Municipal and industrial fire brigades need to put water on fires that crews can't approach: fuel stores, tunnels, warehouses with a weak roof. They want a tracked firefighting robot vehicle. It drives in by radio on its own battery, drags its hose behind it, and aims a water cannon while the operator watches by camera from outside.

The maker is a small transmission firm that builds to order, usually one machine for one brigade, with that brigade's lamps and radios. Two fitters do the assembly. At this volume the firm can't pay for moulds or press tools. The price should sit in the middle of the market: reliability comes first, but brigades do compare offers.

The supply is one 65 mm hose with Machino couplings from a 16 bar pump. Some hose lines are long and some floors slippery, so a smaller jet must also be available. If the battery dies inside, the crew hauls the robot out by rope.

| Need | Target or limit |
|---|---|
| Volume | 30 a year |
| Width, length, height | at most 1,050, 1,350, 1,200 mm, coupling included |
| Mass | at most 400 kg |
| Full jet | 2,900 L/min with 11 bar at the inlet; throw 50 m |
| Reduced jet | 1,500 L/min or less, still reaching far |
| Aim | 40° to each side; 5° below level to 65° above |
| Recoil | full jet aimed level: no tipping, no sliding on dry concrete |
| Ground | 30° slope, 150 mm step, 75 mm clearance between the tracks |
| Speed | 3 km/h |
| One charge | 5 h spraying plus 15 min hard driving |
| Emergency stop | button 0.8 to 1.2 m above the floor; drives cut, water shut within 20 s |
| Recovery | 3 kN rope pull on one eye, battery dead |
| Surroundings | −10 to 60 °C, IP65 |

## Design

## The jet sets the size of everything

At 8 bar the water leaves at √(2 × 800,000 / 1,000) = 40 m/s. With 48 kg/s, that pushes back with 1.9 kN. I plan for 360 kg, or 3.53 kN of weight, so the tracks need a grip of 1.9 / 3.53 = 0.54.

Tipping happens over the rear idlers. The tilt axis is 610 mm above the floor, so a level jet tips with 1,900 × 0.61 = 1,160 N m. Without ballast I estimate 330 kg, centred 0.44 m ahead of the idlers, which holds 1,420 N m. The jet would use 82% of that, or about 90% when aimed 5° down, and the controller allows 80%.

So the monitor stands low and forward, and steel goes where it also works as ballast. The 12.7 mm belly plate guards the drives. Its 15.6 kg, 0.62 m ahead of the idlers, add 95 N m.

That isn't enough, so six plain steel plates are bolted onto it between the gear cases. With their feet and bolts they weigh 30 kg, sit 0.73 m ahead of the idlers and add 215 N m. The level jet then uses 1,160 / 1,635 = 71%.

## Choices that decide the layout

| Question | Taken | Rejected, and why |
|---|---|---|
| Track reduction | two spur stages, 29 to 1 | A worm at 70% efficiency leaves 1,500 N of pull; the slope needs 1,920 N. One spur stage of module 1 needs a wheel 464 mm across in a hull 250 mm high. |
| Nozzle position | waterway loops out and back to the centre line | A nozzle beside its tilt joint sits about 200 mm off the pan axis: 1,900 × 0.2 = 380 N m against a 55 N m drive. |
| Smaller jet | adjustable baffle | Throttling to 1,400 L/min at the valve leaves 8 × (1,400 / 2,900)² = 1.9 bar at the nozzle, and little throw. |
| Battery access | deck lifts off as one module | A rear door for a pack 400 mm wide leaves 56 mm of rear plate on each side, where the hull needs its stiffness and the switches need room. |

## Tracks and their drives

The tracks are 150 mm wide, 760 mm apart and carry the robot over 685 mm. That is shorter than the track spacing, so it turns on the spot easily. At walking pace a rigid frame will do: three steel road wheels and an adjustable idler on each side.

A 30° slope takes 3,530 × 0.5 plus about 5% rolling drag: 1,920 N. Each 1 kW motor gives 88 N m at its sprocket after the gears. The cords run at 86 mm radius, so the pair pulls 2 × 88 / 0.086 = 2,050 N. At 3,000 rpm the sprocket turns at 103 rpm and moves nine 60 mm links a turn: 3.35 km/h. The 8 N m motor brake holds 232 N m at the sprocket.

The 220 N m peak pulls 2.6 kN at the sprocket, which overhangs its 6206 bearing by 42 mm. The bearing sees about 3.2 kN from this and up to 1.1 kN from the gear: 4.3 kN before the track's tension, against a static rating of 11.2 kN. The shaft is 30 mm at the hub: 16 × 220,000 / (π × 30³) = 41 MPa in torsion, plus about 40 MPa in bending at the bearing, before the keyway's notch. Fatigue with notch and track tension has still to be worked out.

A landing at 3 g on one wheel each side is 5.3 kN a wheel. The inner frame plate therefore hangs on a closed box of three square tubes and two shelves. I estimate 235 MPa in the frame, to be tested, so it is S355 and not S235.

## Waterway and monitor

Pipe of 76.2 × 3 mm leads through a DN65 ball valve to a 60 mm monitor bore. There the water runs at 17 m/s. Between inlet and nozzle 3 bar may be lost, about two velocity heads, for 450° of bends. This needs a flow test.

Each swivel turns on two angular contact bearings. At 16 bar the water loads them with 1.6 × π/4 × 67² = 5.6 kN. The housing itself takes the pressure over the seal carrier's 80 mm, which makes 8.0 kN. Four M6 collar screws share that in shear, 2 kN each.

| Axis | Needed | Available |
|---|---|---|
| Pan | 19 N m if the jet is 10 mm off line, about 15 from weight on a slope, plus seal drag | 1.45 N m motor, 97 to 1, about 40% efficient: 55 N m |
| Tilt | 19 and about 15 N m, plus seal drag | 2 N m motor, same gearing: 75 N m |
| Spray sleeve | O-ring and wiper drag, to be tested | 500 N |
| Valve | ball and seat friction, to be tested | 90 N m |

The worm's lead angle is 5°, so pan and tilt hold without brakes. A pin in a groove stops each 3° beyond its range.

The baffle leaves a ring gap of 1,270 mm² at full flow. Turned by hand into one of three slots, it gives 2,900, 2,100 or 1,400 L/min at 8 bar. With 11 bar at the inlet the last would pass about 1,570, and behind a short hose, with nearly the pump's 16 bar, up to 1,900, so the controller throttles the valve to hold 8 bar at the nozzle. The smallest setting then needs a grip of only about 0.26.

With the jet level, recoil reaches the deck as 1,900 × 0.22 = 420 N m. The pedestal's bolt rows are 90 mm apart, so two M12 bolts take 2.3 kN each, in a 12.7 mm beam under the 3 mm deck.

## Pieces for thirty machines a year

| Pieces | Material | Process | What it asks of the shape |
|---|---|---|---|
| Hull, deck, cover, fenders, ballast | S235, 1.9 to 19 mm | laser, fold, weld, powder coat | hull plates locate by tabs and slots |
| Track frames | S355, 7.94 mm | laser | one profile in all four places |
| Sprockets | C45, 12.7 mm | laser, harden | flat, screwed to a turned hub |
| Road wheels, axles | C45 | turn | plain round sections |
| Gears, layshafts | 16MnCr5 | hob, case-harden, grind | open ends for the hob |
| Gear cases, monitor elbows | A356 | sand-cast, mill | 6 mm walls; 2° draft on the cases, which fit either side |
| Pipes, pedestal, monitor base | 304 | saw, turn, laser, weld | seal bore and threads of the riser flange cut after welding |
| Swivel spigots | 420 | turn, hob, harden, grind | ring gear and seal land in one piece |
| Nozzle | 6061-T6 | turn, mill, anodise or paint | sleeve on guide bands |
| Hoop | 6061-T4 tube | bend | 135 mm bend radius |

Tracks, motors, battery, controllers, valve and actuator, cameras, lamps, radios, worm wheels, bearings and seals are bought.

## Power, cables and stopping

A 48 V, 60 Ah pack feeds the track controllers through fuse, isolator and contactor. A converter makes 24 V for the rest. Cables leave the sealed bay upward by four sockets and two glands, and forward to the track drives by six more glands. Three leads cross the pan axis in one arch of conduit; the nozzle's lead crosses the tilt axis between two clips.

One stop button is on the rear plate, a second on the hoop 980 mm above the floor. Either drops the contactor, closes the brakes and drives the valve shut: 90° at 6°/s, 15 s.

The valve has no spring, and with the supply dead it would stay open. Its actuator therefore has a capacitor reserve of its own, which shuts it whenever the 24 V fail: 40 W × 15 s = 600 J, plus losses. The valve must open only once the reserve is charged; that interlock isn't in the model yet.

## Building and servicing

The hull is welded and coated first. Drives, wheels, tracks and battery bay follow. The ballast is bolted to the belly plate on the bench, and a jack raises the two, 47 kg with the skid nose, into the hull. Pipework and monitor are pressure-tested on the bench, and the monitor drops onto the pipework's riser flange with four screws. The deck module finds two cone pins and takes six bolts and four clamps. A brigade's own deck lamps need only their small plates redrilled, its radios new studs on the electronics lid.

Charging is at the rear, and the main fuse comes out on its own door. Reaching the battery means unscrewing the hatches, undoing plugs and antenna leads, hoisting the module off and removing twelve lid nuts. I accept that for a rare job, but the deck still needs lifting points, which the model lacks.

## Check against the brief

| Target | Verdict |
|---|---|
| Size | met: 937 wide, 1,194 long (about 1,210 with the nozzle level and sleeve out), 1,079 high, against 1,050, 1,350 and 1,200 |
| Mass | 360 kg estimated, 30 of it ballast; to be weighed |
| Full jet, throw | gap sized for 2,900 L/min at 8 bar; both to be tested |
| Reduced jet | 1,400 L/min by design, with the valve throttled to 8 bar at the nozzle; unthrottled it would be 1,570 to 1,900; to be tested |
| Aim | range met: ±45°, −10° to 75°. At full flow 5° down uses 1,270 / (1,420 + 215) = 78% of the holding moment by estimate, and the controller allows 80%. That is close, so the number of ballast plates is settled once the robot has been weighed and its centre of mass found |
| Recoil, level | no tipping by estimate, at 71% of the holding moment where the controller allows 80%; this and the grip of 0.54 to be tested |
| Slope | pull without a hose is 2,050 against 1,920 N, which leaves only 6%. A filled hose holds 3.3 kg of water a metre, so 8 m of it on the slope use up the spare 130 N by weight alone, and fewer once the hose's drag is added. With more it is missed, unless the motors may exceed their rating for the whole climb, which must be worked out, or stronger ones are fitted. Facing downhill, the centre of mass must lie below 0.22 / tan 30° = 0.38 m; its height is still to be found. Rolling drag, hose drag and grip to be tested |
| Step | the belt meets a 150 mm edge before the hull does; climb to be tested |
| Clearance | met, 85 mm against 75 |
| Speed | met, 3.35 km/h against 3 |
| One charge | met on paper: 5 h × 360 W with 10% loss, plus 0.25 h × 2.3 kW, is 2.6 of 2.9 kWh. Without the 155 W of aiming, spray and valve drives, which seldom run, it is 1.7, which leaves room for ageing. At −10 °C, where the pack gives less, to be tested |
| Stop | met by design, 980 mm (800 to 1,200) and 15 s (20), with the supply dead too, as the actuator's reserve holds the 600 J and losses of one closing; that closing to be tested, also at −10 °C |
| Recovery | lug met, 3,000 / 208 mm² = 14 MPa against a yield of 235, and the tow rope goes in hooked on. Missed where nobody can reach the robot: a handle on the rear plate opens both brakes, and without it the rope drags the robot on locked tracks. The rear plate beside the lug and the towing drag to be tested |
| IP65, −10 to 60 °C | to be tested. First the heat in the sealed bay must be worked out, as such cells usually allow 60 °C at most, and the gas detector outside it needs an IP rating |
| Price | not costed; parts and hours must be priced before release |

Two limits stay open. One 65 mm hose feeds the full jet over only about 20 m, by estimate. The buyer must say how long the lines are; longer ones need a second hose and inlet. There is no relief valve, so the pump must stay at 16 bar, held there by its own relief valve or governor. If the buyer can't confirm one, the inlet pipe needs a relief valve.

## A dead battery still locks the tracks

The console must be able to hold both brakes open for the haul, from a 24 V reserve that the battery's failure leaves alone. The valve's reserve is too small for that. Still to be worked out are the power of brakes, radio and controller, the longest haul, a place in the bay, and a circuit that opens the brakes only on the console's order. The model below doesn't have this feed, and that holds up its release.

design.py (build123d, millimetres) builds the pieces and their assembly, and ends with product, the parts list, where each made piece names the folder of its shop programs. Its other words: bodies: what moves as one, the first standing still; joins: how the copies of a body hold; joints: a tree, each at 0 in the pose drawn; stops: copies that meet at the end of a range; couples: gears, screws, belts and cables; springs: their two ends; cables: drawn only; order: each copy with the way it comes from, and how far; show: about six seconds of the product at work; yearly: how many are made in a year; spec: the ratings, loads, sizes and flows of such a product; drives: what moves each axis; tools: tool points with their payload; tolerances: datums, sizes and fits that matter, by piece. Part 1 of 6:

FILE: design.py
"""Tracked firefighting robot. It drives toward -y, its left side is +x, and the floor is z = 0."""
import math
from functools import cache

from build123d import *


# ---- Stock and threads
T2, T3, T5, T6, T8, T10, T13, T19 = 1.9, 3.04, 4.76, 6.35, 7.94, 9.53, 12.7, 19.05  # sheet and plate
G14, G212 = 13.16, 75.2  # pipe threads G1/4 and G2 1/2, ISO 228
PITCH = {3: 0.5, 4: 0.7, 5: 0.8, 6: 1, 8: 1.25, 10: 1.5, 12: 1.75, G14: 1.337, 16: 1.5, 20: 1.5, 22: 1.5, 25: 1.5}
CLEAR = {3: 3.4, 4: 4.5, 5: 5.5, 6: 6.6, 8: 9, 10: 11, 12: 13.5, 16: 16.5}
STUD_D, STUD_T = 13, 1  # the flange of a weld stud, on which its load is seated
CLINCH = {4: (5.4, 7.9), 5: (6.4, 8.7), 6: (8.7, 11)}  # self-clinching nuts: hole, body
KEYWAYS = {6: (3.5, 2.8), 8: (4, 3.3), 10: (5, 3.3)}  # DIN 6885, by width: depth in the shaft, in the hub
TIGHT, SNUG = 0.005, 0.015  # on a shaft's radius: added under a bearing, taken off under a keyed hub
LEAD_IN = 0.8
EDGE_BREAK = 0.3  # on the cut edges of the panels that a hand meets
SIDES = (-1, 1)  # right, left
UP, DOWN, AFT, FORE, LEFT, RIGHT = (0, 0, 1), (0, 0, -1), (0, 1, 0), (0, -1, 0), (1, 0, 0), (-1, 0, 0)


def polar(r, angle):
    return r * math.cos(math.radians(angle)), r * math.sin(math.radians(angle))


def ring(r, count, start=0):
    return [polar(r, start + 360 * k / count) for k in range(count)]


def both(*points):
    """The points and their twins across x = 0; the right side comes first."""
    return [(s * p[0], *p[1:]) for s in SIDES for p in points]


def grid(a, b, centre=(0, 0)):
    return [(centre[0] + i * a / 2, centre[1] + j * b / 2) for i in SIDES for j in SIDES]


# ---- Hull
HULL_X, FLOOR_Z, FENDER_Z = 250, 98, 352  # inside of the side plates, underside, top of the fenders
HULL_OUT, FLOOR_TOP = HULL_X + T6, FLOOR_Z + T5
FLOOR_SEAT, TOP_Z = FLOOR_TOP + STUD_T, FENDER_Z - T2
TOP_UNDER, TOP_HALF = TOP_Z - T5, 372
FRONT_Y, REAR_Y, BULKHEAD_Y = -466, 460, -92
TRIM_Y = FRONT_Y + T5
BEAM_Y = TRIM_Y + T3
BEAM_BACK = BEAM_Y + T19
TAB, TAB_PLAY = 40, 0.2  # the plates of the hull plug into each other before they are welded
FLOOR_TABS, TOP_TABS, BULKHEAD_TAB, REAR_TAB = (20, 330), (-310, 60), 220, 270
TUBE_X, TUBE_Z, TUBE_D, TUBE_WALL, FENDER_R = 380, 320, 38.1, 3, 32
OUTRIGGER_Y = (BULKHEAD_Y, 190)
EAR_Y, EAR_Z, EAR_SIZE = -425, 205, (34, 80)
RING_D, RING_BORE = 41, 30
RING_SCREWS = both((TUBE_X, TUBE_Z - 24.5), (TUBE_X, TUBE_Z + 24.5))
SLOT_Z, SLOT_HALF = 298, 188
SLOT_SCREWS = both((188, SLOT_Z + 26), (188, SLOT_Z - 26), (50, SLOT_Z + 21), (50, SLOT_Z - 19))
SHACKLE_X, SHACKLE_Y, SHACKLE_Z = 265, -480, 322
REAR_SHACKLE_Y = REAR_Y + T5 + BEAM_Y - SHACKLE_Y  # the robot is hauled back by the rear pair, and slung by all four
SKID_Y, SKID_Z, SKID_HALF, SKID_LEAN, SKID_W = -392, 123, 243, 28, 28  # the strip leans back inside the ramp of the tracks, so that a step meets them first
SKID_SCREWS = (-222, 0, 222)
FLOOR_TAB_Y, BELLY_Y, BELLY_LUG = -175, (-370, BULKHEAD_Y + 27), (235, -334)  # the tabs brace the sides where the sponsons end
BELLY_SCREWS = both((180, -112), (225, -155))
BALLAST_HALF, BALLAST_Y, BALLAST_COUNT, BALLAST_BOLTS = 153, (-374, -266), 6, both((70, -308))  # plates between the gear cases, on feet that keep the belly's drains open
BALLAST_Z = FLOOR_Z + T13
BALLAST_TOP = BALLAST_Z + BALLAST_COUNT * T19
FENDER_IN = 316
FENDER_SCREWS = [(330, y) for y in (-431, -411, 400, 440)]
SKIRT_SCREW = (446, 26)  # aft, and up from the hem
CLAMP_X, CLAMP_Y, CLAMP_Z, CLAMP_STROKE = 345, (-230, 268), 366, 12
CLAMP_SCREWS = grid(28, 30)
BAY_HALF, BAY_Y, LID_MARGIN = 222, (-72, 410), 22  # battery bay
BAY_NECK, BAY_SHOULDER = 170, 232  # behind the battery its opening narrows, so that the sockets stand on the hull and no lead ties the lid
LID_GASKET, LID_GAP = 3, 2  # closed-cell foam, squeezed down to its stops
LID_Z = TOP_Z + LID_GAP
LID_STUDS = both(*[(BAY_HALF + 12, y) for y in (-40, 90, 220)], (BAY_NECK + 12, 348), (100, BAY_Y[0] - 12), (100, BAY_Y[1] + 12))
TOP_PORTS, PORT_WINDOW = both(*[(214, y) for y in (274, 324, 372)]), (160, 243, 217, 392)  # on each side two sockets, then a gland; the deck leaves room for fingers round them
TRUNK_THREAD, TRUNK_PLUG = 20, (26, 54, 45)  # the first socket is an M23 with an angled plug: diameter, height of its axis, reach
WAY_X, PHASE_Z, BOWDEN_Z, BRAKE_Z = 226, 322, 290, 264  # the motors' cables run along the hull's sides, clear of the battery's way out
BULKHEAD_GLANDS, PHASE_GLANDS, BREATHER_AT = both((WAY_X, BOWDEN_Z), (WAY_X, BRAKE_Z)), both((WAY_X, PHASE_Z)), (0, PHASE_Z)
STOP_AT, ISOLATOR_AT, BUTTON_AT, SOCKET_AT, RELEASE_AT = (-150, 285), (150, 285), (-75, 285), (75, 285), (0, 285)  # rear plate
BREAKERS_AT, ISOLATOR_SCREWS, ISOLATOR_D = [(130, 215), (85, 215)], grid(55, 55), 59
DOOR_AT, DOOR, DOOR_OPENING, DOOR_SCREWS, DOOR_GASKET = (165, 160), (150, 84), (112, 48), grid(132, 66), 1.5  # the main fuse comes out on this door

# ---- Running gear
TRACK_X, TRACK_W, TRACK_BELT, TRACK_LUG, TRACK_LINKS = 380, 150, 10, 10, 35
TRACK_CORDS = 8  # from the inner face; here the pitch is 60, round the loop and on the sprocket
WHEEL_R, IDLER_R, SPROCKET_R, SPROCKET_TEETH = 52, 80, 78, 9
WHEEL_Y, WHEEL_Z = (-278, -46, 234), TRACK_BELT + TRACK_LUG + WHEEL_R
IDLER_Y, IDLER_Z = 407, TRACK_BELT + TRACK_LUG + IDLER_R
SPROCKET_Y, SPROCKET_Z = -346, 186
WHEELS = [*[(y, WHEEL_Z) for y in WHEEL_Y], (IDLER_Y, IDLER_Z)]
WHEEL_HALF, RIM_IN, WHEEL_SEAT, FRAME_IN = 42, 19, 23, 45  # from the middle of the track
WHEEL_BORE, IDLER_BORE = 51.98, 51.955  # bearing seats, 52 N7 in steel and 52 R7 in aluminium, which grows more when warm
FRAME_OUT, AXLE_HALF, AXLE_BAR, POST_R = FRAME_IN + T8, 73, 31.75, 9.525
FRAME_POSTS, POST_THREAD = [(-226, 116), (64, 116)], 21
POST_PILOT, KEY_HOLE = 5, 16
STUB_Y, STUB_Z, STUB_SIZE = (-155, 120, 385), 140, 31.75  # three stub beams between two shelves make a sponson, a closed box from hull to track frame
SPONSON_W, SPONSON_DRAINS = TRACK_X - FRAME_OUT - HULL_OUT, [(y, STUB_Z - 9) for y in (0, 260)]
IDLER_TRAVEL, IDLER_END_D = (40, 10), 13  # forward to change the track, aft to take up its stretch
TENSION_Y, TENSION_OUT, TENSION_SCREW = IDLER_Y - 56, 66, 80
SIDE_PLATE_X = TRACK_X + TRACK_W / 2 + 5  # outside the belt, which a step may push in past it

# ---- Track drive, measured outward from the centre line; 29 to 1 in two stages
FIRST, SECOND = (1, 16, 112), (2, 14, 58)  # module, pinion, wheel
SHIFT, BACKLASH = 0.3, 0.12
LAY_U = SECOND[0] * (SECOND[1] + SECOND[2]) / 2
MOTOR_U = LAY_U + FIRST[0] * (FIRST[1] + FIRST[2]) / 2
DRIVE_RATIO = FIRST[2] / FIRST[1] * SECOND[2] / SECOND[1]
MOTOR_X, SHAFT_X, SPLIT_X = 160, 166, 206
CASE_R, CASE_WALL, CASE_END, DRAFT = 70, 6, 190, 2
CASE_SCREWS = [(-76, 0), *[(u, s * v) for s in SIDES for u, v in ((-20, 74), (62, 77), (150, 64))], (194, 0)]
CASE_DOWELS = [(20, 77), (108, -74)]
MOTOR_SCREWS = grid(86, 86, (MOTOR_U, 0))
AXLE_SCREWS, TORQUE_SCREWS = ring(45, 4, 45), [(160, -30), (160, 30)]
AXLE_PILOT, AXLE_FLANGE, AXLE_BEARING_X, AXLE_END = 62, 10, 330, 356
HUB_X, HUB_END = AXLE_BEARING_X + 16, 418
SPROCKET_SCREWS, OUTPUT_HOLES, LAY_HOLES, OUTPUT_BAR = ring(38, 6, 30), ring(37, 6, 30), ring(36, 6, 30), 38.1
OUTPUT_FACE, OUTPUT_HUB, SEAL_JOURNAL = 24, 62, 45
WHEEL_KEY, LAY_KEY, HUB_KEY = (10, 8, 56, 32, 69), (6, 6, 18, 22, 25), (8, 7, 63, 30, 215)

# ---- Battery bay
BATTERY, BATTERY_Y = (400, 240, 205), 80
STRAP_X, STRAP_FOOT, STRAP_W, STRAP_T, STRAP_R = 130, 18, 31.75, 3, 4.5
STRAP_PAD, STRAP_GAP = 7, 5  # foam, free and squeezed
STRAP_H = BATTERY[2] + STRAP_GAP - STUD_T
STRAP_STUDS = both(*[(STRAP_X, BATTERY_Y + s * (BATTERY[1] / 2 + STRAP_FOOT)) for s in SIDES])
CONTROLLER_AT, CONTROLLER_STUDS = (320, 240), grid(150, 80)
BOX, BOX_AT, MOUNT_H = (250, 160, 66), (-53, 322), 15
BOX_Z, BOX_POSTS = FLOOR_SEAT + MOUNT_H, grid(216, 126)
BOX_PORTS, BOX_PORT_Z, BOX_ENTRY = (-42, -14, 14, 42), 22, (112, 22)  # the cut-out for a split cable entry passes every plug
BOARD, BOARD_SCREWS, BOARD_LIFT = (170, 110, 1.6), grid(160, 100), 8
PLUG_X, PLUG_Y = 78, {-1: (-40.5, -22.5, 0, 28), 1: (-34, -11, 11, 33)}
RADIO_AT, TERMINAL_AT = (-62, 0), (42, 0)
CONTACTOR_AT, CONVERTER_AT = (125, 262), (160, 372)
EARS = {"Contactor": 68, "Fuse holder": 84, "Converter": 126, "Radio receiver": 104, "Video terminal": 132, "Gas detector": 124, "Distribution box": 146}  # between the two studs

# ---- Deck and what stands on it
DECK_HALF, DECK_Y, DECK_Z = 314, (-449, 440), 389
DECK_UNDER, DECK_SEAT = DECK_Z - T3, DECK_Z + STUD_T
DECK_BOLTS = both((262, -371), (249, -256), (278, 150))
BEAM_BOLTS = both((222, -177))
DECK_PINS, DECK_PIN_D = both((280, 25)), 20  # their cones catch the deck 8 off its place
PAN_Y, VALVE_Y = -154, 185
PEDESTAL_X, PEDESTAL_BOLTS, DECK_BEAM = 40, grid(162, 90, (0, PAN_Y)), (550, 134)
LAMP_X, LAMP_Y, LAMP_D, LAMP_FOOT, LAMP_REACH = 242, -425, 113, 54, 48
SIREN_X, SIREN_Y, SIREN_FOOT = 137, -385, 63
WORK_X, WORK_Y, WORK_FOOT, REAR_LAMP_Y = 294, -177, 52, 330
LAMP_PLATE, LAMP_PLATE_SCREWS, HEAD_HOLE = (96, 28), both((38, 0)), 17  # each lamp and siren of the deck comes off upward on its plate, whose middle screw hangs in a hole
VENT, VENT_Z, VENT_SCREWS = (194, 34), 370, grid(176, 18)
DETECTOR_Y = DECK_Y[0] + 32
DECK_PORTS, DISTRIBUTOR_Y, LEAD_HOLE, PORT_HOLE = both((120, -60)), 20, 18, 44  # cable ways that pass an M12 plug
CABLE_CLIPS, LEAD_D, CONDUIT_D = [(-165, 160), (165, 160), (200, 160)], 7, 21.2  # the monitor's three leads and the conduit round them
CLIP_TAB, CONDUIT_TAB, CLIP_BAND = (-14, 0), (-22, 0), 2
DECK_LEADS = both((LAMP_X - 16, LAMP_Y + 44), (SIREN_X + 13, SIREN_Y + 86), (WORK_X - 50, WORK_Y - 22))
ANTENNA_X, ANTENNA_Y, ANTENNA_Z, ANTENNA_TOP = (378, 408), 312, 388, 935
ANTENNA_SCREWS, ANTENNA_SCREW_Z = (-10, 10), 364
HOOP_HALF, HOOP_Y, HOOP_TOP, HOOP_R, HOOP_TUBE = 281, 318, 1023, 135, (25.4, 50.8, 2, 3)  # tube: across, along y, wall, corner
HOOP_FOOT, HOOP_SCREWS = (60, 100), grid(36, 78)
HOOP_Z, HOOP_UNDER = DECK_Z + T6, HOOP_TOP - HOOP_TUBE[0]
HOOP_DRAIN, HOOP_DRAIN_Z = 6, HOOP_Z + 8  # the feet shut the legs, which drain just above their welds
FAIRING, FAIRING_WALL, FAIRING_SCREWS, HOSE_X, HOSE_Z = (216, 46, 38), 5, (-68, 68), 44, 450
HOOP_STOP_AT = (-35, -17)  # the second stop button, in the back of the fairing, 980 above the floor

# ---- Cover
WALL_X, SHOULDER_Z, ROOF_SLOPE, COVER_BASE = 318, 497, 0.075, DECK_Z + 1
HATCH_Y, HATCH_Z, BACK_Y, HOOP_SLOT = 45, 420, 397, 262
BROW_TOP, CROWN_END, NOSE_TOP, NOSE_FOOT = (-235, 529), (387, 553), (-359, 473), (-368, DECK_Z)
CLIP_X, CLIP_SCREWS = (140, 235), (-11, 11)
LATCH_SCREWS = [(288, 409), (372, 428)]
FOOT_Y, FOOT_REACH = (85, 225), 20
CAMERA_AT, IMAGER_AT, NOSE_SCREWS = (-6, 444), (29, 428), both((50, 402))  # across and up the nose
SHIELD_SCREWS, BROW_SCREWS = both((42, 463)), (-255, -337)  # they shut the threads for a heat shield, up the nose and along the brow
NOSE_BRACKET_STUDS = both((30, -345))
ROOF_LEAD, CROWN_LEAD, CONDUIT_AT = (-150, -115), (30, REAR_LAMP_Y - 52), (54, 66)  # the rear lamp's lead, the valve's, and the monitor's conduit

# ---- Water supply
PIPE_D, PIPE_WALL, PIPE_Z, PIPE_BEND = 76.2, 3, 458.5, 63.5
VALVE_HALF, VALVE_BORE, FLANGE_D, FLANGE_SCREWS, VALVE_LENGTH = 50, 62, 130, ring(53, 4, 45), 185  # three-piece valve, end to end as DIN 3202 S13
VALVE_PAD_Z, VALVE_STUDS = 573, ring(35, 4, 45)  # ISO 5211 F07
RISER_Z = PIPE_Z + PIPE_BEND
BASE_Z, BASE_D, BASE_FLANGE = RISER_Z + 9.5, 146, 8
BASE_SCREWS = ring(64, 4, 45)  # a spanner reaches them from above the cover, and the monitor comes off whole
STAND_Y, STAND_STUDS = 391, both((90, 420))
NIPPLE_Y, COUPLING_Y, COUPLING_THREAD, TAIL_Y = 470, 505, 24, 320
GAUGE_Y, GAUGE_SOCKET, GAUGE_L = 60, 16, 52  # pressure transducer between valve and monitor
SPRAYER_Z, SPRAYER_WAYS = 549.5, (180, 270)

# ---- Monitor. Both swivels are measured along their axis from the back of the ring gear.
PAN_Z, TILT_X, TILT_Y, TILT_Z, TILT_POSE = 566, 58, -283, 610, 12
BORE, WAY_D, SEAL_D, PILOT, COLUMN_D = 60, 72, 70, 8, 102
SWIVEL, WORM = (2, 14, 68), (2, 23, 20)  # module, pinion, ring; module, pitch diameter, wheel
PINION_AT = SWIVEL[0] * (SWIVEL[1] + SWIVEL[2]) / 2
WORM_AT, WORM_LEAD = (WORM[1] + WORM[0] * WORM[2]) / 2, math.pi * WORM[0]
WORM_HELIX = math.degrees(math.atan(WORM[0] / WORM[1]))
GEAR_W, POCKET_S, PLATE_S, BEARING_S, SEAL_S, SPIGOT_END, NECK_S = 12, 13.5, 22, 36, 67, 76, 90
NUT_S, NUT_W, NUT_PITCH = BEARING_S + 20, 7, 1.5  # the nut clamps the inner rings together, which preloads the pair
LAND_D, CARRIER_D, ROTARY_S, STATIC_S, WEEP_S = 67, 80, 68, 73, 60  # the seal carrier
PAN_RANGE, TILT_RANGE, OVERRUN = (-45, 45), (-10, 75), 3  # a pin in each ring gear meets the ends of a groove in its guard so far beyond the range
STOP_R, STOP_PIN, STOP_FLOOR = 57, (8, 18), 19
SPIGOT_SCREWS = ring(44, 8, 22.5)
COLLAR_WAYS, COLLAR_S, COLLAR_BORE, HOUSING_D = (60, 120, 240, 300), 30, 75.5, 104
GUARD_S, GUARD_R, LOBE_R, MESH_SCREWS, WIPER_T = -1, 75, 37.5, [(68, -42), (68, 42), (-78, 0)], 1.5
TOWER_R, TOWER_H, TOWER_FACE, TOWER_END, TOWER_BORE, TOWER_SCREWS = 29, 72, 34, 31, 47, grid(48, 34)
WORM_BEARING, CRANK_SEAL = 17, (12, 19, 5)
WORM_S, WORM_SEAT = PLATE_S + TOWER_H / 2, TOWER_FACE + WORM_BEARING + 8.2  # the worm floats 0.2
GEARMOTOR_SCREWS = grid(50, 50)
PINION_LEAN, WHEEL_PIN_S, WHEEL_PIN = 20, 38, 6
PAN_BEND, OUTLET_BEND, CAST_R = 50, 46, 3
UPPER_Z, RETURN_X = PAN_Z + NECK_S + PAN_BEND, TILT_X + NECK_S
RETURN_R = math.hypot(PAN_Y - TILT_Y, UPPER_Z - TILT_Z) / 2
RETURN_LEAN = math.degrees(math.atan2(UPPER_Z - TILT_Z, PAN_Y - TILT_Y))
HANDLE_X, HANDLE_Z, LUG_W, HANDLE_L, HANDLE_D = 36, 793, 20, 135, 25.4
ANCHOR_R, ANCHOR_S, GUARD_CLIP = 54, 78, (0, 62)  # the pan link's two clips: on a boss behind the elbow, and on the guard before it

# ---- Nozzle, measured forward from the tilt axis
OUTLET_END, BRACKET_D, BARREL_D, BARREL_END, SPIDER_D = 84, 94, 75.4, 230, 165
SLEEVE_BORE, BANDS, BAND_W, BAND_T, BARREL_SEAL, WIPER = 76, (139, 205), 9.7, 1.5, 219.5, (83, 2.5, 5)  # the sleeve rides on two guide bands, behind a wiper: diameter, from its end, width
RAMP_L, RAMP_ANGLE, RAMP_R, ROD_RELIEF = 2, 20, 1, 8  # the sleeve's lead-ins for its O-ring, ISO 3601-2, and the relief that takes the ring past the rod's screw hole
SPRAY_RANGE = (-8, 17)  # from wide fog to straight jet
THROAT_R, LIP_R, SEAT_ANGLE = 24, 36.5, 60  # the seat throws the sheet outward, onto the fog teeth or the ring's bore
BAFFLE_R, BAFFLE_RIM, BAFFLE_FACE_R, BAFFLE_END = 29, 233.3, 25, 240  # its gap to the seat, 1,270 mm2, passes 2,900 L/min with 8 bar at the nozzle
FLOW_SLOTS, FLOW_SLOT, FLOW_PIN = (5.8, 3.8, 2), (38, 6.35), (6, 30)  # pushed in and turned, the baffle rests its pin in a slot of this depth: 2,900, 2,100 or 1,400 L/min
STEM_D, BAFFLE_BORE, SPRING = 12.7, 12.9, (1.4, 16, 24)  # the stem is drawn bar; the spring's wire, outside and fitted length
NOZZLE_SCREWS = ring(44, 4, 45)
SLEEVE_D, SLEEVE_START, SLEEVE_END, FOG_D, FOG_END, FOG_TEETH, FOG_THREAD = 98, 114, 232, 108, 246, 36, 90
BRACKET_FACE, BRACKET_SIDE = BRACKET_D + T5, -168
ROD_WAY, ROD_R, ROD_EYE, ROD_END, ROD_SEAT, ROD_SLOT = 60, 70, 186, 216, 47, 15.875  # the hole for its screw stays between the guide bands
ACTUATOR_SCREWS, CAMERA_SCREWS = [(36, 68), (36, 90)], [(-140, 84), (-96, 84)]
SPOT_AT = (-8, 142)  # the lamp's screw: up, forward
SPOT_LEAD = (BRACKET_SIDE + LAMP_FOOT, SPOT_AT[0])
BRACKET_CLIP = (-140, 6)  # the screw of the tilt link's cable clip


# ======================================================================== Sketching and drilling
def at(point, axis=UP, x=None):
    """A place whose z axis points along axis."""
    return Location(Plane(origin=point, z_dir=axis, x_dir=x or (AFT if abs(axis[0]) > 0.99 else None)))


def out(side, x, y, z):
    """A place on one side of the robot, z pointing outward and x to the rear."""
    return at((side * x, y, z), (side, 0, 0))


def outline(points, plane=Plane.XY):
    """A sketch through corners (u, v); a third number rounds the corner, or chamfers it if negative."""
    corners = []
    for a, p, b in zip(points[-1:] + points[:-1], points, points[1:] + points[:1]):
        here, size = Vector(*p[:2]), p[2] if len(p) > 2 else 0
        u, v = (Vector(*a[:2]) - here).normalized(), (Vector(*b[:2]) - here).normalized()
        half = math.radians(u.get_angle(v)) / 2
        back = size / math.tan(half) if size > 0 else -size
        crest = here + (u + v).normalized() * size * (1 / math.sin(half) - 1) if size > 0 else None
        corners.append((here + u * back, crest, here + v * back))
    with BuildSketch(plane) as sketch:
        with BuildLine():
            for (start, crest, end), following in zip(corners, corners[1:] + corners[:1]):
                if crest is not None:
                    ThreePointArc(start, crest, end)
                for p, q in ((start, start if crest is not None else end), (end, following[0])):
                    if (p - q).length > 1e-6:
                        Line(p, q)
        make_face()
    return sketch.sketch


def section(points):
    """Half the section of a round piece, as (radius, height)."""
    return outline(points, Plane.XZ)


def symmetric(half):
    """A whole outline from its half at u > 0."""
    return half + [(-p[0], *p[1:]) for p in half[::-1]]


def oblong(u0, u1, v0, v1, r=0):
    return [(u0, v0, r), (u1, v0, r), (u1, v1, r), (u0, v1, r)]


def centred(width, height, r=0):
    return oblong(-width / 2, width / 2, -height / 2, height / 2, r)


def wrapped(circles, grow=0, plane=Plane.XY):
    """A sketch wrapped anticlockwise round circles (u, v, r), like a belt round its wheels."""
    ways = [math.degrees(math.atan2(b[1] - a[1], b[0] - a[0]) - math.acos((a[2] - b[2]) / math.dist(a[:2], b[:2]))) for a, b in zip(circles, circles[1:] + circles[:1])]
    rim = lambda c, way: Vector(*c[:2]) + Vector(*polar(c[2] + grow, way))
    with BuildSketch(plane) as sketch:
        with BuildLine():
            for k, c in enumerate(circles):
                ThreePointArc(rim(c, ways[k - 1]), rim(c, ways[k - 1] + (ways[k] - ways[k - 1]) % 360 / 2), rim(c, ways[k]))
                Line(rim(c, ways[k]), rim(circles[(k + 1) % len(circles)], ways[k]))
        make_face()
    return sketch.sketch


def bent(points, t, r, plane):
    """The section of a bent sheet: its thickness lies to the left of the points, r is the inside radius."""
    p = [Vector(*q) for q in points]
    left = [Vector(0, 0, 1).cross(b - a).normalized() for a, b in zip(p, p[1:])]
    near, far = [], []
    for q, a, b in zip(p, left[:1] + left, left + left[-1:]):
        turn, across = a.cross(b).Z, q + (a + b) * t / (1 + a.dot(b))
        near.append((q.X, q.Y, r + t if turn > 1e-6 else r if turn < -1e-6 else 0))
        far.append((across.X, across.Y, r if turn > 1e-6 else r + t if turn < -1e-6 else 0))
    return outline(near + far[::-1], plane)


def teeth(module, count, shift=0, backlash=BACKLASH, plane=Plane.XY, addendum=1):
    """An involute gear, 20 degrees, with a tooth on the x axis."""
    angle, pitch = math.radians(20), module * count / 2
    base, tip, root = pitch * math.cos(angle), pitch + module * (addendum + shift), pitch - module * (1.25 - shift)
    involute = lambda a: math.tan(a) - a
    half = lambda r: math.degrees((module * (math.pi / 2 + 2 * shift * math.tan(angle)) - backlash) / (2 * pitch) + involute(angle) - involute(math.acos(min(base / r, 1))))
    low = max(base, root)
    with BuildSketch(plane) as sketch:
        with BuildLine():
            for way in [360 * k / count for k in range(count)]:
                for s in SIDES:
                    ThreePointArc(*[polar(r, way + s * half(r)) for r in (low, (low + tip) / 2, tip)])
                    if root < low:
                        Line(polar(root, way + s * half(low)), polar(low, way + s * half(low)))
                ThreePointArc(*[polar(tip, way + s * half(tip)) for s in (-1, 0, 1)])
                Line(polar(root, way + half(low)), polar(root, way + 360 / count - half(low)))
        make_face()
    return sketch.sketch


def tip_radius(module, count, shift=0):
    return module * (count / 2 + 1 + shift)


def places(points, frame):
    frame = frame.location if isinstance(frame, Plane) else frame
    return [frame * Pos(*p) for p in points]


def boss(points, d, height, frame=Plane.XY, draft=0, mode=Mode.ADD):
    """Round bosses that stand on the frame."""
    with Locations(*places(points, frame)):
        if draft:
            Cone(d / 2, d / 2 - height * math.tan(math.radians(draft)), height, align=(Align.CENTER, Align.CENTER, Align.MIN), mode=mode)
        else:
            Cylinder(d / 2, height, align=(Align.CENTER, Align.CENTER, Align.MIN), mode=mode)


def drill(points, d, depth, frame=Plane.XY):
    """Holes that go down from the frame."""
    with Locations(*places(points, frame)):
        Cylinder(d / 2, depth, align=(Align.CENTER, Align.CENTER, Align.MAX), mode=Mode.SUBTRACT)


def blind(points, d, depth, frame=Plane.XY):
    """Blind holes that end in the drill's point."""
    drill(points, d, depth, frame)
    with Locations(*[p * Pos(0, 0, -depth) for p in places(points, frame)]):
        Cone(0, d / 2, 0.3 * d, align=(Align.CENTER, Align.CENTER, Align.MAX), mode=Mode.SUBTRACT)


def core_size(d, pitch=None):
    return round(d - (pitch or PITCH[d]) + 0.001, 1)


def tap(points, d, depth, frame=Plane.XY):
    """Blind threads, drilled three pitches deeper."""
    blind(points, core_size(d), depth + 3 * PITCH[d], frame)
    drill(points, d, depth, frame)


def countersink(points, d, depth, frame=Plane.XY):
    """Holes for ISO 10642 screws."""
    drill(points, CLEAR[d], depth, frame)
    with Locations(*places(points, frame)):
        Cone(0, 1.12 * d + 0.1, 1.12 * d + 0.1, align=(Align.CENTER, Align.CENTER, Align.MAX), mode=Mode.SUBTRACT)


def hollow_corners(part):
    """The edges at which two faces of a casting meet in an inside corner."""
    def hollow(edge):
        normals = [f.normal_at(edge @ 0.5) for f in part.faces() if any(edge.is_same(e) for e in f.edges())]
        return len(normals) == 2 and normals[0].dot(normals[1]) < 0.97 and part.is_inside(edge @ 0.5 + (normals[0] - normals[1]) * 0.1)
    return part.edges().filter_by(hollow)


def break_edges(part, size, shortest=15, but=lambda point: False):
    """Breaks the long square edges of a sheet; with no size they stay as the laser leaves them."""
    normals = {}
    for face in part.faces():
        for edge in face.edges().filter_by(lambda e: e.length > shortest and not but(e @ 0.5)):
            normals.setdefault(edge, []).append(face.normal_at(edge @ 0.5))
    if size:
        chamfer([edge for edge, n in normals.items() if len(n) == 2 and abs(n[0].dot(n[1])) < 0.5], size)


def lead_in(d, frame):
    """The chamfer at the mouth of a bore."""
    with Locations(*places(ORIGIN, frame)):
        Cone(d / 2 - 1, d / 2 + LEAD_IN, 1 + LEAD_IN, align=(Align.CENTER, Align.CENTER, Align.MAX), mode=Mode.SUBTRACT)


def block(x0, x1, y0, y1, z0, z1, r=0, mode=Mode.ADD):
    extrude(outline(oblong(x0, x1, y0, y1, r), Plane.XY.offset(z0)), z1 - z0, dir=UP, mode=mode)


def window(points, depth, plane=Plane.XY):
    """An opening that goes down from the plane."""
    extrude(outline(points, plane), depth, dir=-plane.z_dir, mode=Mode.SUBTRACT)


def plate(points, t, plane=Plane.XY):
    """A flat blank that stands on the plane."""
    extrude(outline(points, plane), t, dir=plane.z_dir)


def tab(u0, u1, v, play=0):
    """A tab of a plate from u0 to u1, or with play the slot that takes it."""
    return oblong(min(u0, u1) - play, max(u0, u1) + play, v - TAB / 2 - play, v + TAB / 2 + play)


def swapped(points):
    return [(v, u, *r) for u, v, *r in points][::-1]


def key_seat(key):
    width, height, length, shaft, middle = key
    with BuildSketch(Plane((shaft / 2, 0, middle), x_dir=UP, z_dir=LEFT)) as seat:
        SlotOverall(length, width)
    extrude(seat.sketch, KEYWAYS[width][0], dir=RIGHT, mode=Mode.SUBTRACT)


def keyway_top(key):
    return key[3] / 2 + KEYWAYS[key[0]][1]


def keyway(key, z0, z1):
    block(0, keyway_top(key), -key[0] / 2, key[0] / 2, z0, z1, mode=Mode.SUBTRACT)


def seal_groove(d, z):
    """The corners of a groove for a 2.5 O-ring on a shaft of diameter d."""
    return [(d / 2, z - 1.65), (d / 2 - 2, z - 1.65), (d / 2 - 2, z + 1.65), (d / 2, z + 1.65)]


def through(a, b, c, toward):
    """The plane through three points that faces the given way."""
    normal = (Vector(b) - Vector(a)).cross(Vector(c) - Vector(a))
    return Plane(a, z_dir=normal if normal.dot(Vector(toward)) > 0 else -normal)


def across(a, b, toward=UP):
    """The plane along x through two points (y, z)."""
    return through((0, *a), (0, *b), (1, *a), toward)


def corner(a, b, c):
    """Where three planes meet."""
    u, v, w = a.z_dir, b.z_dir, c.z_dir
    return (v.cross(w) * u.dot(a.origin) + w.cross(u) * v.dot(b.origin) + u.cross(v) * w.dot(c.origin)) / u.dot(v.cross(w))


def folded(facets, folds, t, seams=()):
    """Facets of one sheet, each its outer plane and the planes that bound it in turn, joined by folds (plane, plane, inside radius).
    Edges against the planes in seams stand back for a weld."""
    radius = lambda p, q: next((r for a, b, r in folds if {id(a), id(b)} == {id(p), id(q)}), None)
    edges, solids = {}, []
    for plane, bounds in facets:
        points = [corner(plane, a, b) for a, b in zip(bounds[-1:] + bounds, bounds)]
        pairs = list(zip(points, points[1:] + points[:1]))
        hand = math.copysign(1, sum(a.cross(b).dot(plane.z_dir) for a, b in pairs))
        limits = []
        for bound, (a, b) in zip(bounds, pairs):
            inward = plane.z_dir.cross(b - a).normalized() * hand
            slant = math.tan(math.radians(plane.z_dir.get_angle(bound.z_dir)) / 2)
            if (r := radius(plane, bound)) is not None:
                back = (r + t) * slant
            else:
                back = 0.15 + t * slant * (inward.dot(bound.z_dir) < 0) if any(bound is s for s in seams) else 0
            limits.append(Plane(a + inward * back, z_dir=inward))
        points = [corner(plane, a, b) for a, b in zip(limits[-1:] + limits, limits)]
        edges |= {(id(plane), id(bound)): pair for bound, pair in zip(bounds, zip(points, points[1:] + points[:1]))}
        solids.append(Solid.extrude(Face(Wire.make_polygon(points)), plane.z_dir * -t))
    for p, q, r in folds:
        way, start = p.z_dir.cross(q.z_dir).normalized(), edges[id(p), id(q)][0]
        spans = [sorted((e - start).dot(way) for e in edges[key]) for key in ((id(p), id(q)), (id(q), id(p)))]
        a, b = start + way * max(s[0] for s in spans), start + way * min(s[1] for s in spans)
        strip = Face(Wire.make_polygon([a, b, b - p.z_dir * t, a - p.z_dir * t]))
        solids.append(Solid.revolve(strip, p.z_dir.get_angle(q.z_dir), Axis(a - p.z_dir * (r + t), way)))
    return solids[0].fuse(*solids[1:], tol=1e-4).clean()


def pan(x0, x1, y0, y1, base, rim, t):
    """A folded pan with its outer face at z = base and its four walls reaching z = rim."""
    face, edge = Plane((0, 0, base), z_dir=UP if base > rim else DOWN), Plane.XY.offset(rim)
    walls = [Plane((x0, 0, 0), z_dir=RIGHT), Plane((0, y0, 0), z_dir=FORE), Plane((x1, 0, 0), z_dir=LEFT), Plane((0, y1, 0), z_dir=AFT)]
    return folded([(face, walls), *[(w, [face, walls[k - 1], edge, walls[k - 3]]) for k, w in enumerate(walls)]], [(face, w, t) for w in walls], t, walls)


def face_y(y):
    """The plane at y that looks forward, with (x, z) on it."""
    return Plane.XZ.offset(-y)


def face_x(x):
    """The plane at x that looks left, with (y, z) on it."""
    return Plane.YZ.offset(x)


def level(z):
    return Plane.XY.offset(z)


def under(z):
    """The plane at z that looks down, with (x, -y) on it."""
    return Plane((0, 0, z), x_dir=LEFT, z_dir=DOWN)


def flipped(points):
    return [(x, -y) for x, y in points]


def ears(name):
    return [(s * EARS[name] / 2, 0) for s in SIDES]


def shifted(points, centre):
    return [(p[0] + centre[0], p[1] + centre[1], *p[2:]) for p in points]


ORIGIN = [(0, 0)]

# The facets of the cover, WALL and ROOF on its left side
WALL = Plane((WALL_X, 0, 0), z_dir=LEFT)
ROOF = Plane((WALL_X, 0, SHOULDER_Z), x_dir=(1, 0, -ROOF_SLOPE), z_dir=(ROOF_SLOPE, 0, 1))
BROW, CROWN, RUMP = across(BROW_TOP, NOSE_TOP), across(BROW_TOP, CROWN_END), across(CROWN_END, (467, 521))
NOSE = Plane((0, *NOSE_FOOT), x_dir=LEFT, z_dir=across(NOSE_TOP, NOSE_FOOT, FORE).z_dir)
TAIL, BACK = across((290, 499), (BACK_Y, 428)), Plane((0, BACK_Y, 0), z_dir=AFT)
CHEEK = {s: through((s * WALL_X, -30, DECK_Z), (s * 66, *NOSE_FOOT), (s * WALL_X, 4, SHOULDER_Z), FORE) for s in SIDES}
FLANK = {s: through((s * 86, *BROW_TOP), (s * 70, *CROWN_END), (s * 140, CROWN_END[0], 430), UP) for s in SIDES}
ROOFS = {1: ROOF, -1: Plane((-WALL_X, 0, SHOULDER_Z), x_dir=(1, 0, ROOF_SLOPE), z_dir=(-ROOF_SLOPE, 0, 1))}
SEAMS = [WALL, BROW, CROWN, RUMP, NOSE, TAIL, *CHEEK.values(), *FLANK.values(), *ROOFS.values()]


def on(plane, x, y):
    """The place on a sloping facet above (x, y)."""
    return at(corner(plane, face_x(x), face_y(y)), tuple(plane.z_dir), tuple(Vector(AFT).cross(plane.z_dir)))


def under_seam(*facets):
    """Tells the points on the inside of these facets where they meet a flank of the spine."""
    depth = lambda plane, point: -plane.to_local_coords(point).Z
    return lambda point: any(abs(depth(f, point) - T2) < T2 / 4 for f in facets) and any(abs(depth(f, point)) < 2 * T2 for f in FLANK.values())


def on_nose(x, z):
    return NOSE.location * Pos(x, z - DECK_Z)


SHIELD_HOLES = [*[on_nose(*p) for p in SHIELD_SCREWS], *[on(BROW, 0, y) for y in BROW_SCREWS]]

# The frames of the monitor: x of a swivel points at its pinion, y of a worm box at its motor
PAN = at((0, PAN_Y, PAN_Z), UP, RIGHT)
TILT = at((TILT_X, TILT_Y, TILT_Z), LEFT, (0, *polar(1, 90 - PINION_LEAN)))
SWIVELS = (PAN, TILT)
BOX_TURN = (0, PINION_LEAN - 90)  # from the pinion's side to the worm's
WORM_BOXES = (PAN * Pos(PINION_AT, 0, WORM_S) * Rot(180, 0, 0), TILT * Pos(PINION_AT, 0, WORM_S) * Rot(0, 0, BOX_TURN[1]))
NOZZLE = at((0, TILT_Y, TILT_Z), (0, *polar(1, 180 - TILT_POSE)), LEFT)
RETURN = at((RETURN_X, TILT_Y, TILT_Z), LEFT, (0, *polar(1, RETURN_LEAN)))


def shining(point, way, foot=DOWN):
    """The place of a lamp that shines one way and has its foot another."""
    return at(point, way, tuple(Vector(way).cross(Vector(foot))))


def radial(r, way, z):
    """A place on a cylinder about z, looking outward."""
    return at((*polar(r, way), z), (*polar(1, way), 0), UP)


# ======================================================================== Hull
def make_hull_side(edge=EDGE_BREAK):
    with BuildPart() as part:
        outside = face_x(T6)
        plate([(BEAM_BACK, TOP_UNDER), (BEAM_BACK, 270), (EAR_Y, 255), (EAR_Y, 158), (SKID_Y + 5, FLOOR_Z), (REAR_Y, FLOOR_Z), (REAR_Y, TOP_UNDER)], T6, Plane.YZ)
        plate(tab(REAR_Y, REAR_Y + T5, REAR_TAB), T6, Plane.YZ)
        for y in TOP_TABS:
            plate(swapped(tab(TOP_UNDER, TOP_Z, y)), T6, Plane.YZ)
        for y in FLOOR_TABS:
            window(swapped(tab(FLOOR_Z, FLOOR_TOP, y, TAB_PLAY)), T6, outside)
        break_edges(part.part, edge, shortest=TAB + 1)
        window(tab(BULKHEAD_Y, BULKHEAD_Y + T10, BULKHEAD_TAB, TAB_PLAY), T6, outside)
        drill([(SPROCKET_Y, SPROCKET_Z)], AXLE_PILOT + 0.6, T6, outside)
        drill(shifted(AXLE_SCREWS + TORQUE_SCREWS, (SPROCKET_Y, SPROCKET_Z)), CLEAR[8], T6, outside)
    return part.part


def make_hull_floor():
    with BuildPart() as part:
        plate(symmetric([(140, BULKHEAD_Y), (170, FLOOR_TAB_Y, 10), (HULL_X, FLOOR_TAB_Y), (HULL_X, REAR_Y)]), T5)
        for y in FLOOR_TABS:
            plate(tab(-HULL_OUT, HULL_OUT, y), T5)
        drill(BELLY_SCREWS, 6, T5, level(T5))
    return part.part


def make_battery_stop():
    with BuildPart() as part:
        plate([(-80, 0), (80, 0), (80, 20, 5), (-80, 20, 5)], T5, Plane.YZ)
    return part.part


def make_bulkhead():
    with BuildPart() as part:
        plate(oblong(-HULL_X, HULL_X, FLOOR_TOP, TOP_UNDER), T10, face_y(T10))
        plate(tab(-HULL_OUT, HULL_OUT, BULKHEAD_TAB), T10, face_y(T10))
        drill([*BULKHEAD_GLANDS, BREATHER_AT], 16, T10, face_y(0))
        drill(PHASE_GLANDS, 25, T10, face_y(0))
    return part.part


def make_rear_plate(edge=EDGE_BREAK):
    with BuildPart() as part:
        plate(symmetric([(HULL_OUT, FLOOR_Z), (HULL_OUT, 218, 10), (338, 218, 10), (345, 240, 6), (383, 240, 15), (TUBE_X + 40.5, TUBE_Z + 29.5, 29.5)]), T5, face_y(T5))
        drill(both((TUBE_X, TUBE_Z)), RING_BORE, T5, face_y(0))
        for s in SIDES:
            window(tab(s * HULL_X, s * HULL_OUT, REAR_TAB, TAB_PLAY), T5, face_y(0))
        drill([STOP_AT, SOCKET_AT, RELEASE_AT], 22.4, T5, face_y(0))
        drill([ISOLATOR_AT], ISOLATOR_D, T5, face_y(0))
        drill(BREAKERS_AT, 12.4, T5, face_y(0))
        drill([BUTTON_AT], 16.4, T5, face_y(0))
        window(shifted(centred(*DOOR_OPENING, 8), DOOR_AT), T5, face_y(0))
        break_edges(part.part, edge)
        drill(shifted(ISOLATOR_SCREWS, ISOLATOR_AT), 5, T5, face_y(0))
        drill(shifted(DOOR_SCREWS, DOOR_AT), 5, T5, face_y(0))
    return part.part


def make_fuse_door():
    with BuildPart() as part:
        plate(centred(*DOOR, 8), T3)
        drill(DOOR_SCREWS, CLEAR[5], T3, level(T3))
    return part.part


def make_door_gasket():
    with BuildPart() as part:
        plate(centred(*DOOR, 8), DOOR_GASKET)
        window(centred(*DOOR_OPENING, 8), DOOR_GASKET, level(DOOR_GASKET))
        drill(DOOR_SCREWS, CLEAR[5], DOOR_GASKET, level(DOOR_GASKET))
    return part.part


def bay_outline(grow=0):
    """The opening of the battery bay, or with a margin its lid."""
    wide, neck, shoulder, r = BAY_HALF + grow, BAY_NECK + grow, BAY_SHOULDER + grow, 20 if grow else 12
    return symmetric([(wide, BAY_Y[0] - grow, r), (wide, shoulder, r), (neck, shoulder, 8), (neck, BAY_Y[1] + grow, r)])


def make_top_plate(edge=EDGE_BREAK):
    with BuildPart() as part:
        plate(oblong(-TOP_HALF, TOP_HALF, BEAM_BACK, REAR_Y), T5)
        window(bay_outline(), T5, level(T5))
        window(oblong(-110, 110, -415, -305, 25), T5, level(T5))
        break_edges(part.part, edge)
        drill(TOP_PORTS[:1], TRUNK_THREAD, T5, level(T5))
        drill(TOP_PORTS[1:], 16, T5, level(T5))
        for x, y in both(*[(1, y) for y in TOP_TABS]):
            window(tab(x * HULL_X, x * HULL_OUT, y, TAB_PLAY), T5, level(T5))
        drill(DECK_PINS, 12.2, T5, level(T5))
        drill(both(*FENDER_SCREWS, *[p for y in CLAMP_Y for p in shifted(CLAMP_SCREWS, (CLAMP_X, y))]), 5, T5, level(T5))
        drill(DECK_BOLTS, CLEAR[12], T5, level(T5))
    return part.part


def make_front_beam(edge=EDGE_BREAK):  # the bumper: it rams doors and carries the tow lugs
    with BuildPart() as part:
        plate(symmetric([(202, 188, 15), (228, 262, 10), (HULL_OUT, 262), (TUBE_X - 20, TUBE_Z - 31), (TUBE_X + 29.5, TUBE_Z - 31, 29), (TUBE_X + 29.5, TUBE_Z + 29.5, 29.5)]), T19, face_y(T19))
        for s in SIDES:
            window(oblong(*sorted((s * 66, s * 176)), SLOT_Z - 20, SLOT_Z + 20, 18), T19, face_y(0))
        drill(both((TUBE_X, TUBE_Z)), RING_BORE, T19, face_y(0))
        break_edges(part.part, edge, shortest=T19 + 1)
        tap(SLOT_SCREWS + RING_SCREWS, 4, 11, face_y(0))
    return part.part


def make_outrigger():
    with BuildPart() as part:
        plate([(HULL_OUT, TOP_UNDER), (HULL_OUT, 280), (TUBE_X + 25, TUBE_Z - 25, 25), (TUBE_X + 25, TOP_UNDER, 25)], T5, face_y(T5 / 2))
        drill([(TUBE_X, TUBE_Z)], TUBE_D + 0.4, T5, face_y(-T5 / 2))
    return part.part


def make_side_tube():
    with BuildPart() as part:
        boss(ORIGIN, TUBE_D, REAR_Y - BEAM_BACK)
        boss(ORIGIN, TUBE_D - 2 * TUBE_WALL, REAR_Y - BEAM_BACK, mode=Mode.SUBTRACT)
    return part.part


def make_hull_ear():
    with BuildPart() as part:
        width, height = EAR_SIZE
        plate([(-width / 2, -height / 2), (width / 2, -height / 2), (width / 2, height / 2), (-width / 2, height / 2)], T6, face_y(T6))
        drill([(0, 8)], 12, T6, face_y(0))
        drill([(0, -24)], 8, T6, face_y(0))
    return part.part


def make_tow_lug():
    with BuildPart() as part:
        plate([(BEAM_Y - SHACKLE_Y, -14), (BEAM_Y - SHACKLE_Y, 14), (-14, 14, 14), (-14, -14, 14)], T13, face_x(-T13 / 2))
        drill(ORIGIN, 11.6, T13, face_x(T13 / 2))
    return part.part


def make_belly_lug():
    with BuildPart() as part:
        plate(oblong(-13, HULL_X - BELLY_LUG[0], -14, 14), T6)
        drill(ORIGIN, 6, T6, level(T6))
    return part.part


def make_deck_post():
    with BuildPart() as part:
        height = DECK_UNDER - TOP_Z
        revolve(section([(6, 0), (12.5, 0, -1), (12.5, height, -1), (6, height)]), Axis.Z)
    return part.part


def make_deck_pin():
    with BuildPart() as part:
        r, shoulder = DECK_PIN_D / 2, DECK_Z + 2 - TOP_Z
        revolve(section([(0, -T5), (6, -T5, -0.5), (6, 0), (r, 0), (r, shoulder), (2, shoulder + 22), (0, shoulder + 22)]), Axis.Z)
    return part.part


def make_stub_beam():
    with BuildPart() as part:
        half = STUB_SIZE / 2
        block(-half, half, -half, half, 0, SPONSON_W, 5)
        block(TUBE_WALL - half, half - TUBE_WALL, TUBE_WALL - half, half - TUBE_WALL, 0, SPONSON_W, 5 - TUBE_WALL, Mode.SUBTRACT)
    return part.part


def make_sponson_shelf():  # the box carries the wheels' twist to bulkhead and rear plate
    with BuildPart() as part:
        plate(oblong(-SPONSON_W / 2, SPONSON_W / 2, STUB_Y[0] - STUB_SIZE / 2, STUB_Y[-1] + STUB_SIZE / 2), T3)
    return part.part


def make_belly_plate(edge=EDGE_BREAK):  # it takes the rubble off gear cases and motors
    with BuildPart() as part:
        plate(oblong(-HULL_OUT, HULL_OUT, *BELLY_Y, 10), T13)
        drill(both((120, -300)), 16, T13, level(T13))  # drains
        break_edges(part.part, edge)
        countersink(flipped(BELLY_SCREWS + both(BELLY_LUG)), 6, T13, under(0))
        drill(BALLAST_BOLTS, 12, T13, level(T13))
    return part.part


def make_ballast_plate():
    with BuildPart() as part:
        plate(oblong(-BALLAST_HALF, BALLAST_HALF, *BALLAST_Y, 5), T19)
        drill(BALLAST_BOLTS, CLEAR[12], T19, level(T19))
    return part.part


def make_ballast_foot():
    with BuildPart() as part:
        plate(centred(40, 70), T13)
        drill(ORIGIN, CLEAR[12], T13, level(T13))
    return part.part


SKID = Plane((0, SKID_Y, SKID_Z), x_dir=LEFT, z_dir=(0, *polar(1, 180 + SKID_LEAN)))
SKID_HOLES = [SKID.location * Pos(x, -SKID_W / 2) for x in SKID_SCREWS]


def make_skid_nose(edge=EDGE_BREAK):
    with BuildPart() as part:
        heel = SKID_Y + (SKID_Z - FLOOR_Z) * math.tan(math.radians(SKID_LEAN))
        extrude(bent([(-443, 170), (SKID_Y, SKID_Z), (heel, FLOOR_Z), (BELLY_Y[0] + 20, FLOOR_Z)], T3, T3, Plane.YZ), SKID_HALF, both=True)
        break_edges(part.part, edge)
        for place in SKID_HOLES:
            drill(ORIGIN, CLINCH[5][0], T3, place)
    return part.part


def make_skid_strip(edge=EDGE_BREAK):
    with BuildPart() as part:
        plate(oblong(-SKID_HALF, SKID_HALF, -SKID_W, 0, 2), T3)
        break_edges(part.part, edge)
        drill([(x, -SKID_W / 2) for x in SKID_SCREWS], CLEAR[5], T3, level(T3))
    return part.part


def bumper_slot(inset):
    """The dumb-bell opening in the bumper."""
    wide, neck = 29 - inset, 12 - inset
    half = [(56 + inset / 2, SLOT_Z - neck, 8), (80 + inset / 2, SLOT_Z - wide, 12), (SLOT_HALF - inset, SLOT_Z - wide, wide), (SLOT_HALF - inset, SLOT_Z + wide, wide), (72 + inset / 2, SLOT_Z + wide, 8), (56 + inset / 2, SLOT_Z + neck + 2, 8)]
    return symmetric(half)

def make_front_plate(edge=EDGE_BREAK):
    with BuildPart() as part:
        front = face_y(-T5)
        plate(symmetric([(211, 181, 22), (240, 268, 16), (TUBE_X + FENDER_R, TUBE_Z - FENDER_R + 3, 26), (TUBE_X + FENDER_R, FENDER_Z, FENDER_R)]), T5, face_y(0))
        window(bumper_slot(0), T5, front)
        for s in SIDES:
            window(oblong(s * SHACKLE_X - 20, s * SHACKLE_X + 20, SHACKLE_Z - 18, SHACKLE_Z + 18, 9), T5, front)
            window(oblong(s * 325 - 27, s * 325 + 27, SHACKLE_Z, SHACKLE_Z + T5, 2), T5, front)  # slit as wide as the plate is thick
            window(oblong(*sorted((s * (TUBE_X + 26), s * (TUBE_X + 40))), TUBE_Z - 1, TUBE_Z - 1 + T5, 2), T5, front)  # it runs on beyond the ring
        drill(both((TUBE_X, TUBE_Z)), RING_D + 0.4, T5, front)
        break_edges(part.part, edge)
        drill(SLOT_SCREWS + RING_SCREWS, CLEAR[4], T5, front)
    return part.part


def make_slot_trim(edge=EDGE_BREAK):
    with BuildPart() as part:
        plate(oblong(-202, 202, SLOT_Z - 36, SLOT_Z + 36, 6), T3, face_y(T3))
        window(bumper_slot(10), T3, face_y(0))
        break_edges(part.part, edge)
        drill(SLOT_SCREWS, CLEAR[4], T3, face_y(0))
    return part.part


def make_corner_ring():
    with BuildPart() as part:
        revolve(section([(RING_BORE / 2, 0), (29.5, 0), (29.5, T3), (RING_D / 2 - 0.1, T3), (RING_D / 2 - 0.1, T3 + T5, -0.5), (RING_BORE / 2, T3 + T5, -0.5)]), Axis.Z)
        drill([(0, z - TUBE_Z) for _, z in RING_SCREWS[:2]], CLEAR[4], T3, level(T3))
    return part.part


FENDER_ROLL = 108  # degrees
FENDER_KNEE = TUBE_X + FENDER_R * math.tan(math.radians(FENDER_ROLL / 2))
FENDER_HEM = Vector(FENDER_KNEE, FENDER_Z) + Vector(*polar(100, -FENDER_ROLL))


def on_skirt(side):
    """The place of the screw in a fender's skirt, looking outward with x to the rear."""
    x, z, _ = FENDER_HEM - Vector(*polar(SKIRT_SCREW[1], -FENDER_ROLL))
    outward, upward = polar(1, 90 - FENDER_ROLL)
    return at((side * x, SKIRT_SCREW[0], z), (side * outward, 0, upward), AFT)


def make_fender_lug():
    with BuildPart() as part:
        plate(oblong(-10, REAR_Y - SKIRT_SCREW[0], -12, 12), T6, level(-T6))
        drill(ORIGIN, 5, T6)
    return part.part


def make_left_fender(edge=EDGE_BREAK):
    with BuildPart() as part:
        knee, hem, lean = FENDER_KNEE, FENDER_HEM, Vector(*polar(1, -FENDER_ROLL))
        extrude(bent([(hem.X, hem.Y), (knee, FENDER_Z), (FENDER_IN, FENDER_Z)], T2, FENDER_R - T2, face_y(TRIM_Y)), REAR_Y + T5 - TRIM_Y, dir=AFT)
        skirt = Plane((hem.X, 0, hem.Y), x_dir=AFT, z_dir=(-lean.Y, 0, lean.X))
        window([(TRIM_Y - 1, -1), (REAR_Y + 10, -1), (REAR_Y + 10, 50), (REAR_Y - 12, 4), (200, 4, 200), (-360, 47, 40), (TRIM_Y - 1, 36)], T2 + 2, skirt.offset(1))
        break_edges(part.part, edge)
        drill(FENDER_SCREWS + [p for y in CLAMP_Y for p in shifted(CLAMP_SCREWS, (CLAMP_X, y))], CLEAR[5], T2, level(FENDER_Z))
        drill(ORIGIN, CLEAR[5], T2, on_skirt(1))
    return part.part


def make_right_fender(edge=EDGE_BREAK):
    with BuildPart() as part:
        add(make_left_fender(edge))
        mirror(about=Plane.YZ, mode=Mode.REPLACE)
    return part.part


def make_bay_gasket():
    with BuildPart() as part:
        plate(bay_outline(LID_MARGIN), LID_GASKET)
        window(bay_outline(), LID_GASKET, level(LID_GASKET))
        drill(LID_STUDS, STUD_D + 0.4, LID_GASKET, level(LID_GASKET))
    return part.part


def make_bay_lid():
    with BuildPart() as part:
        plate(bay_outline(LID_MARGIN), T5)
        drill(LID_STUDS, CLEAR[5], T5, level(T5))
    return part.part
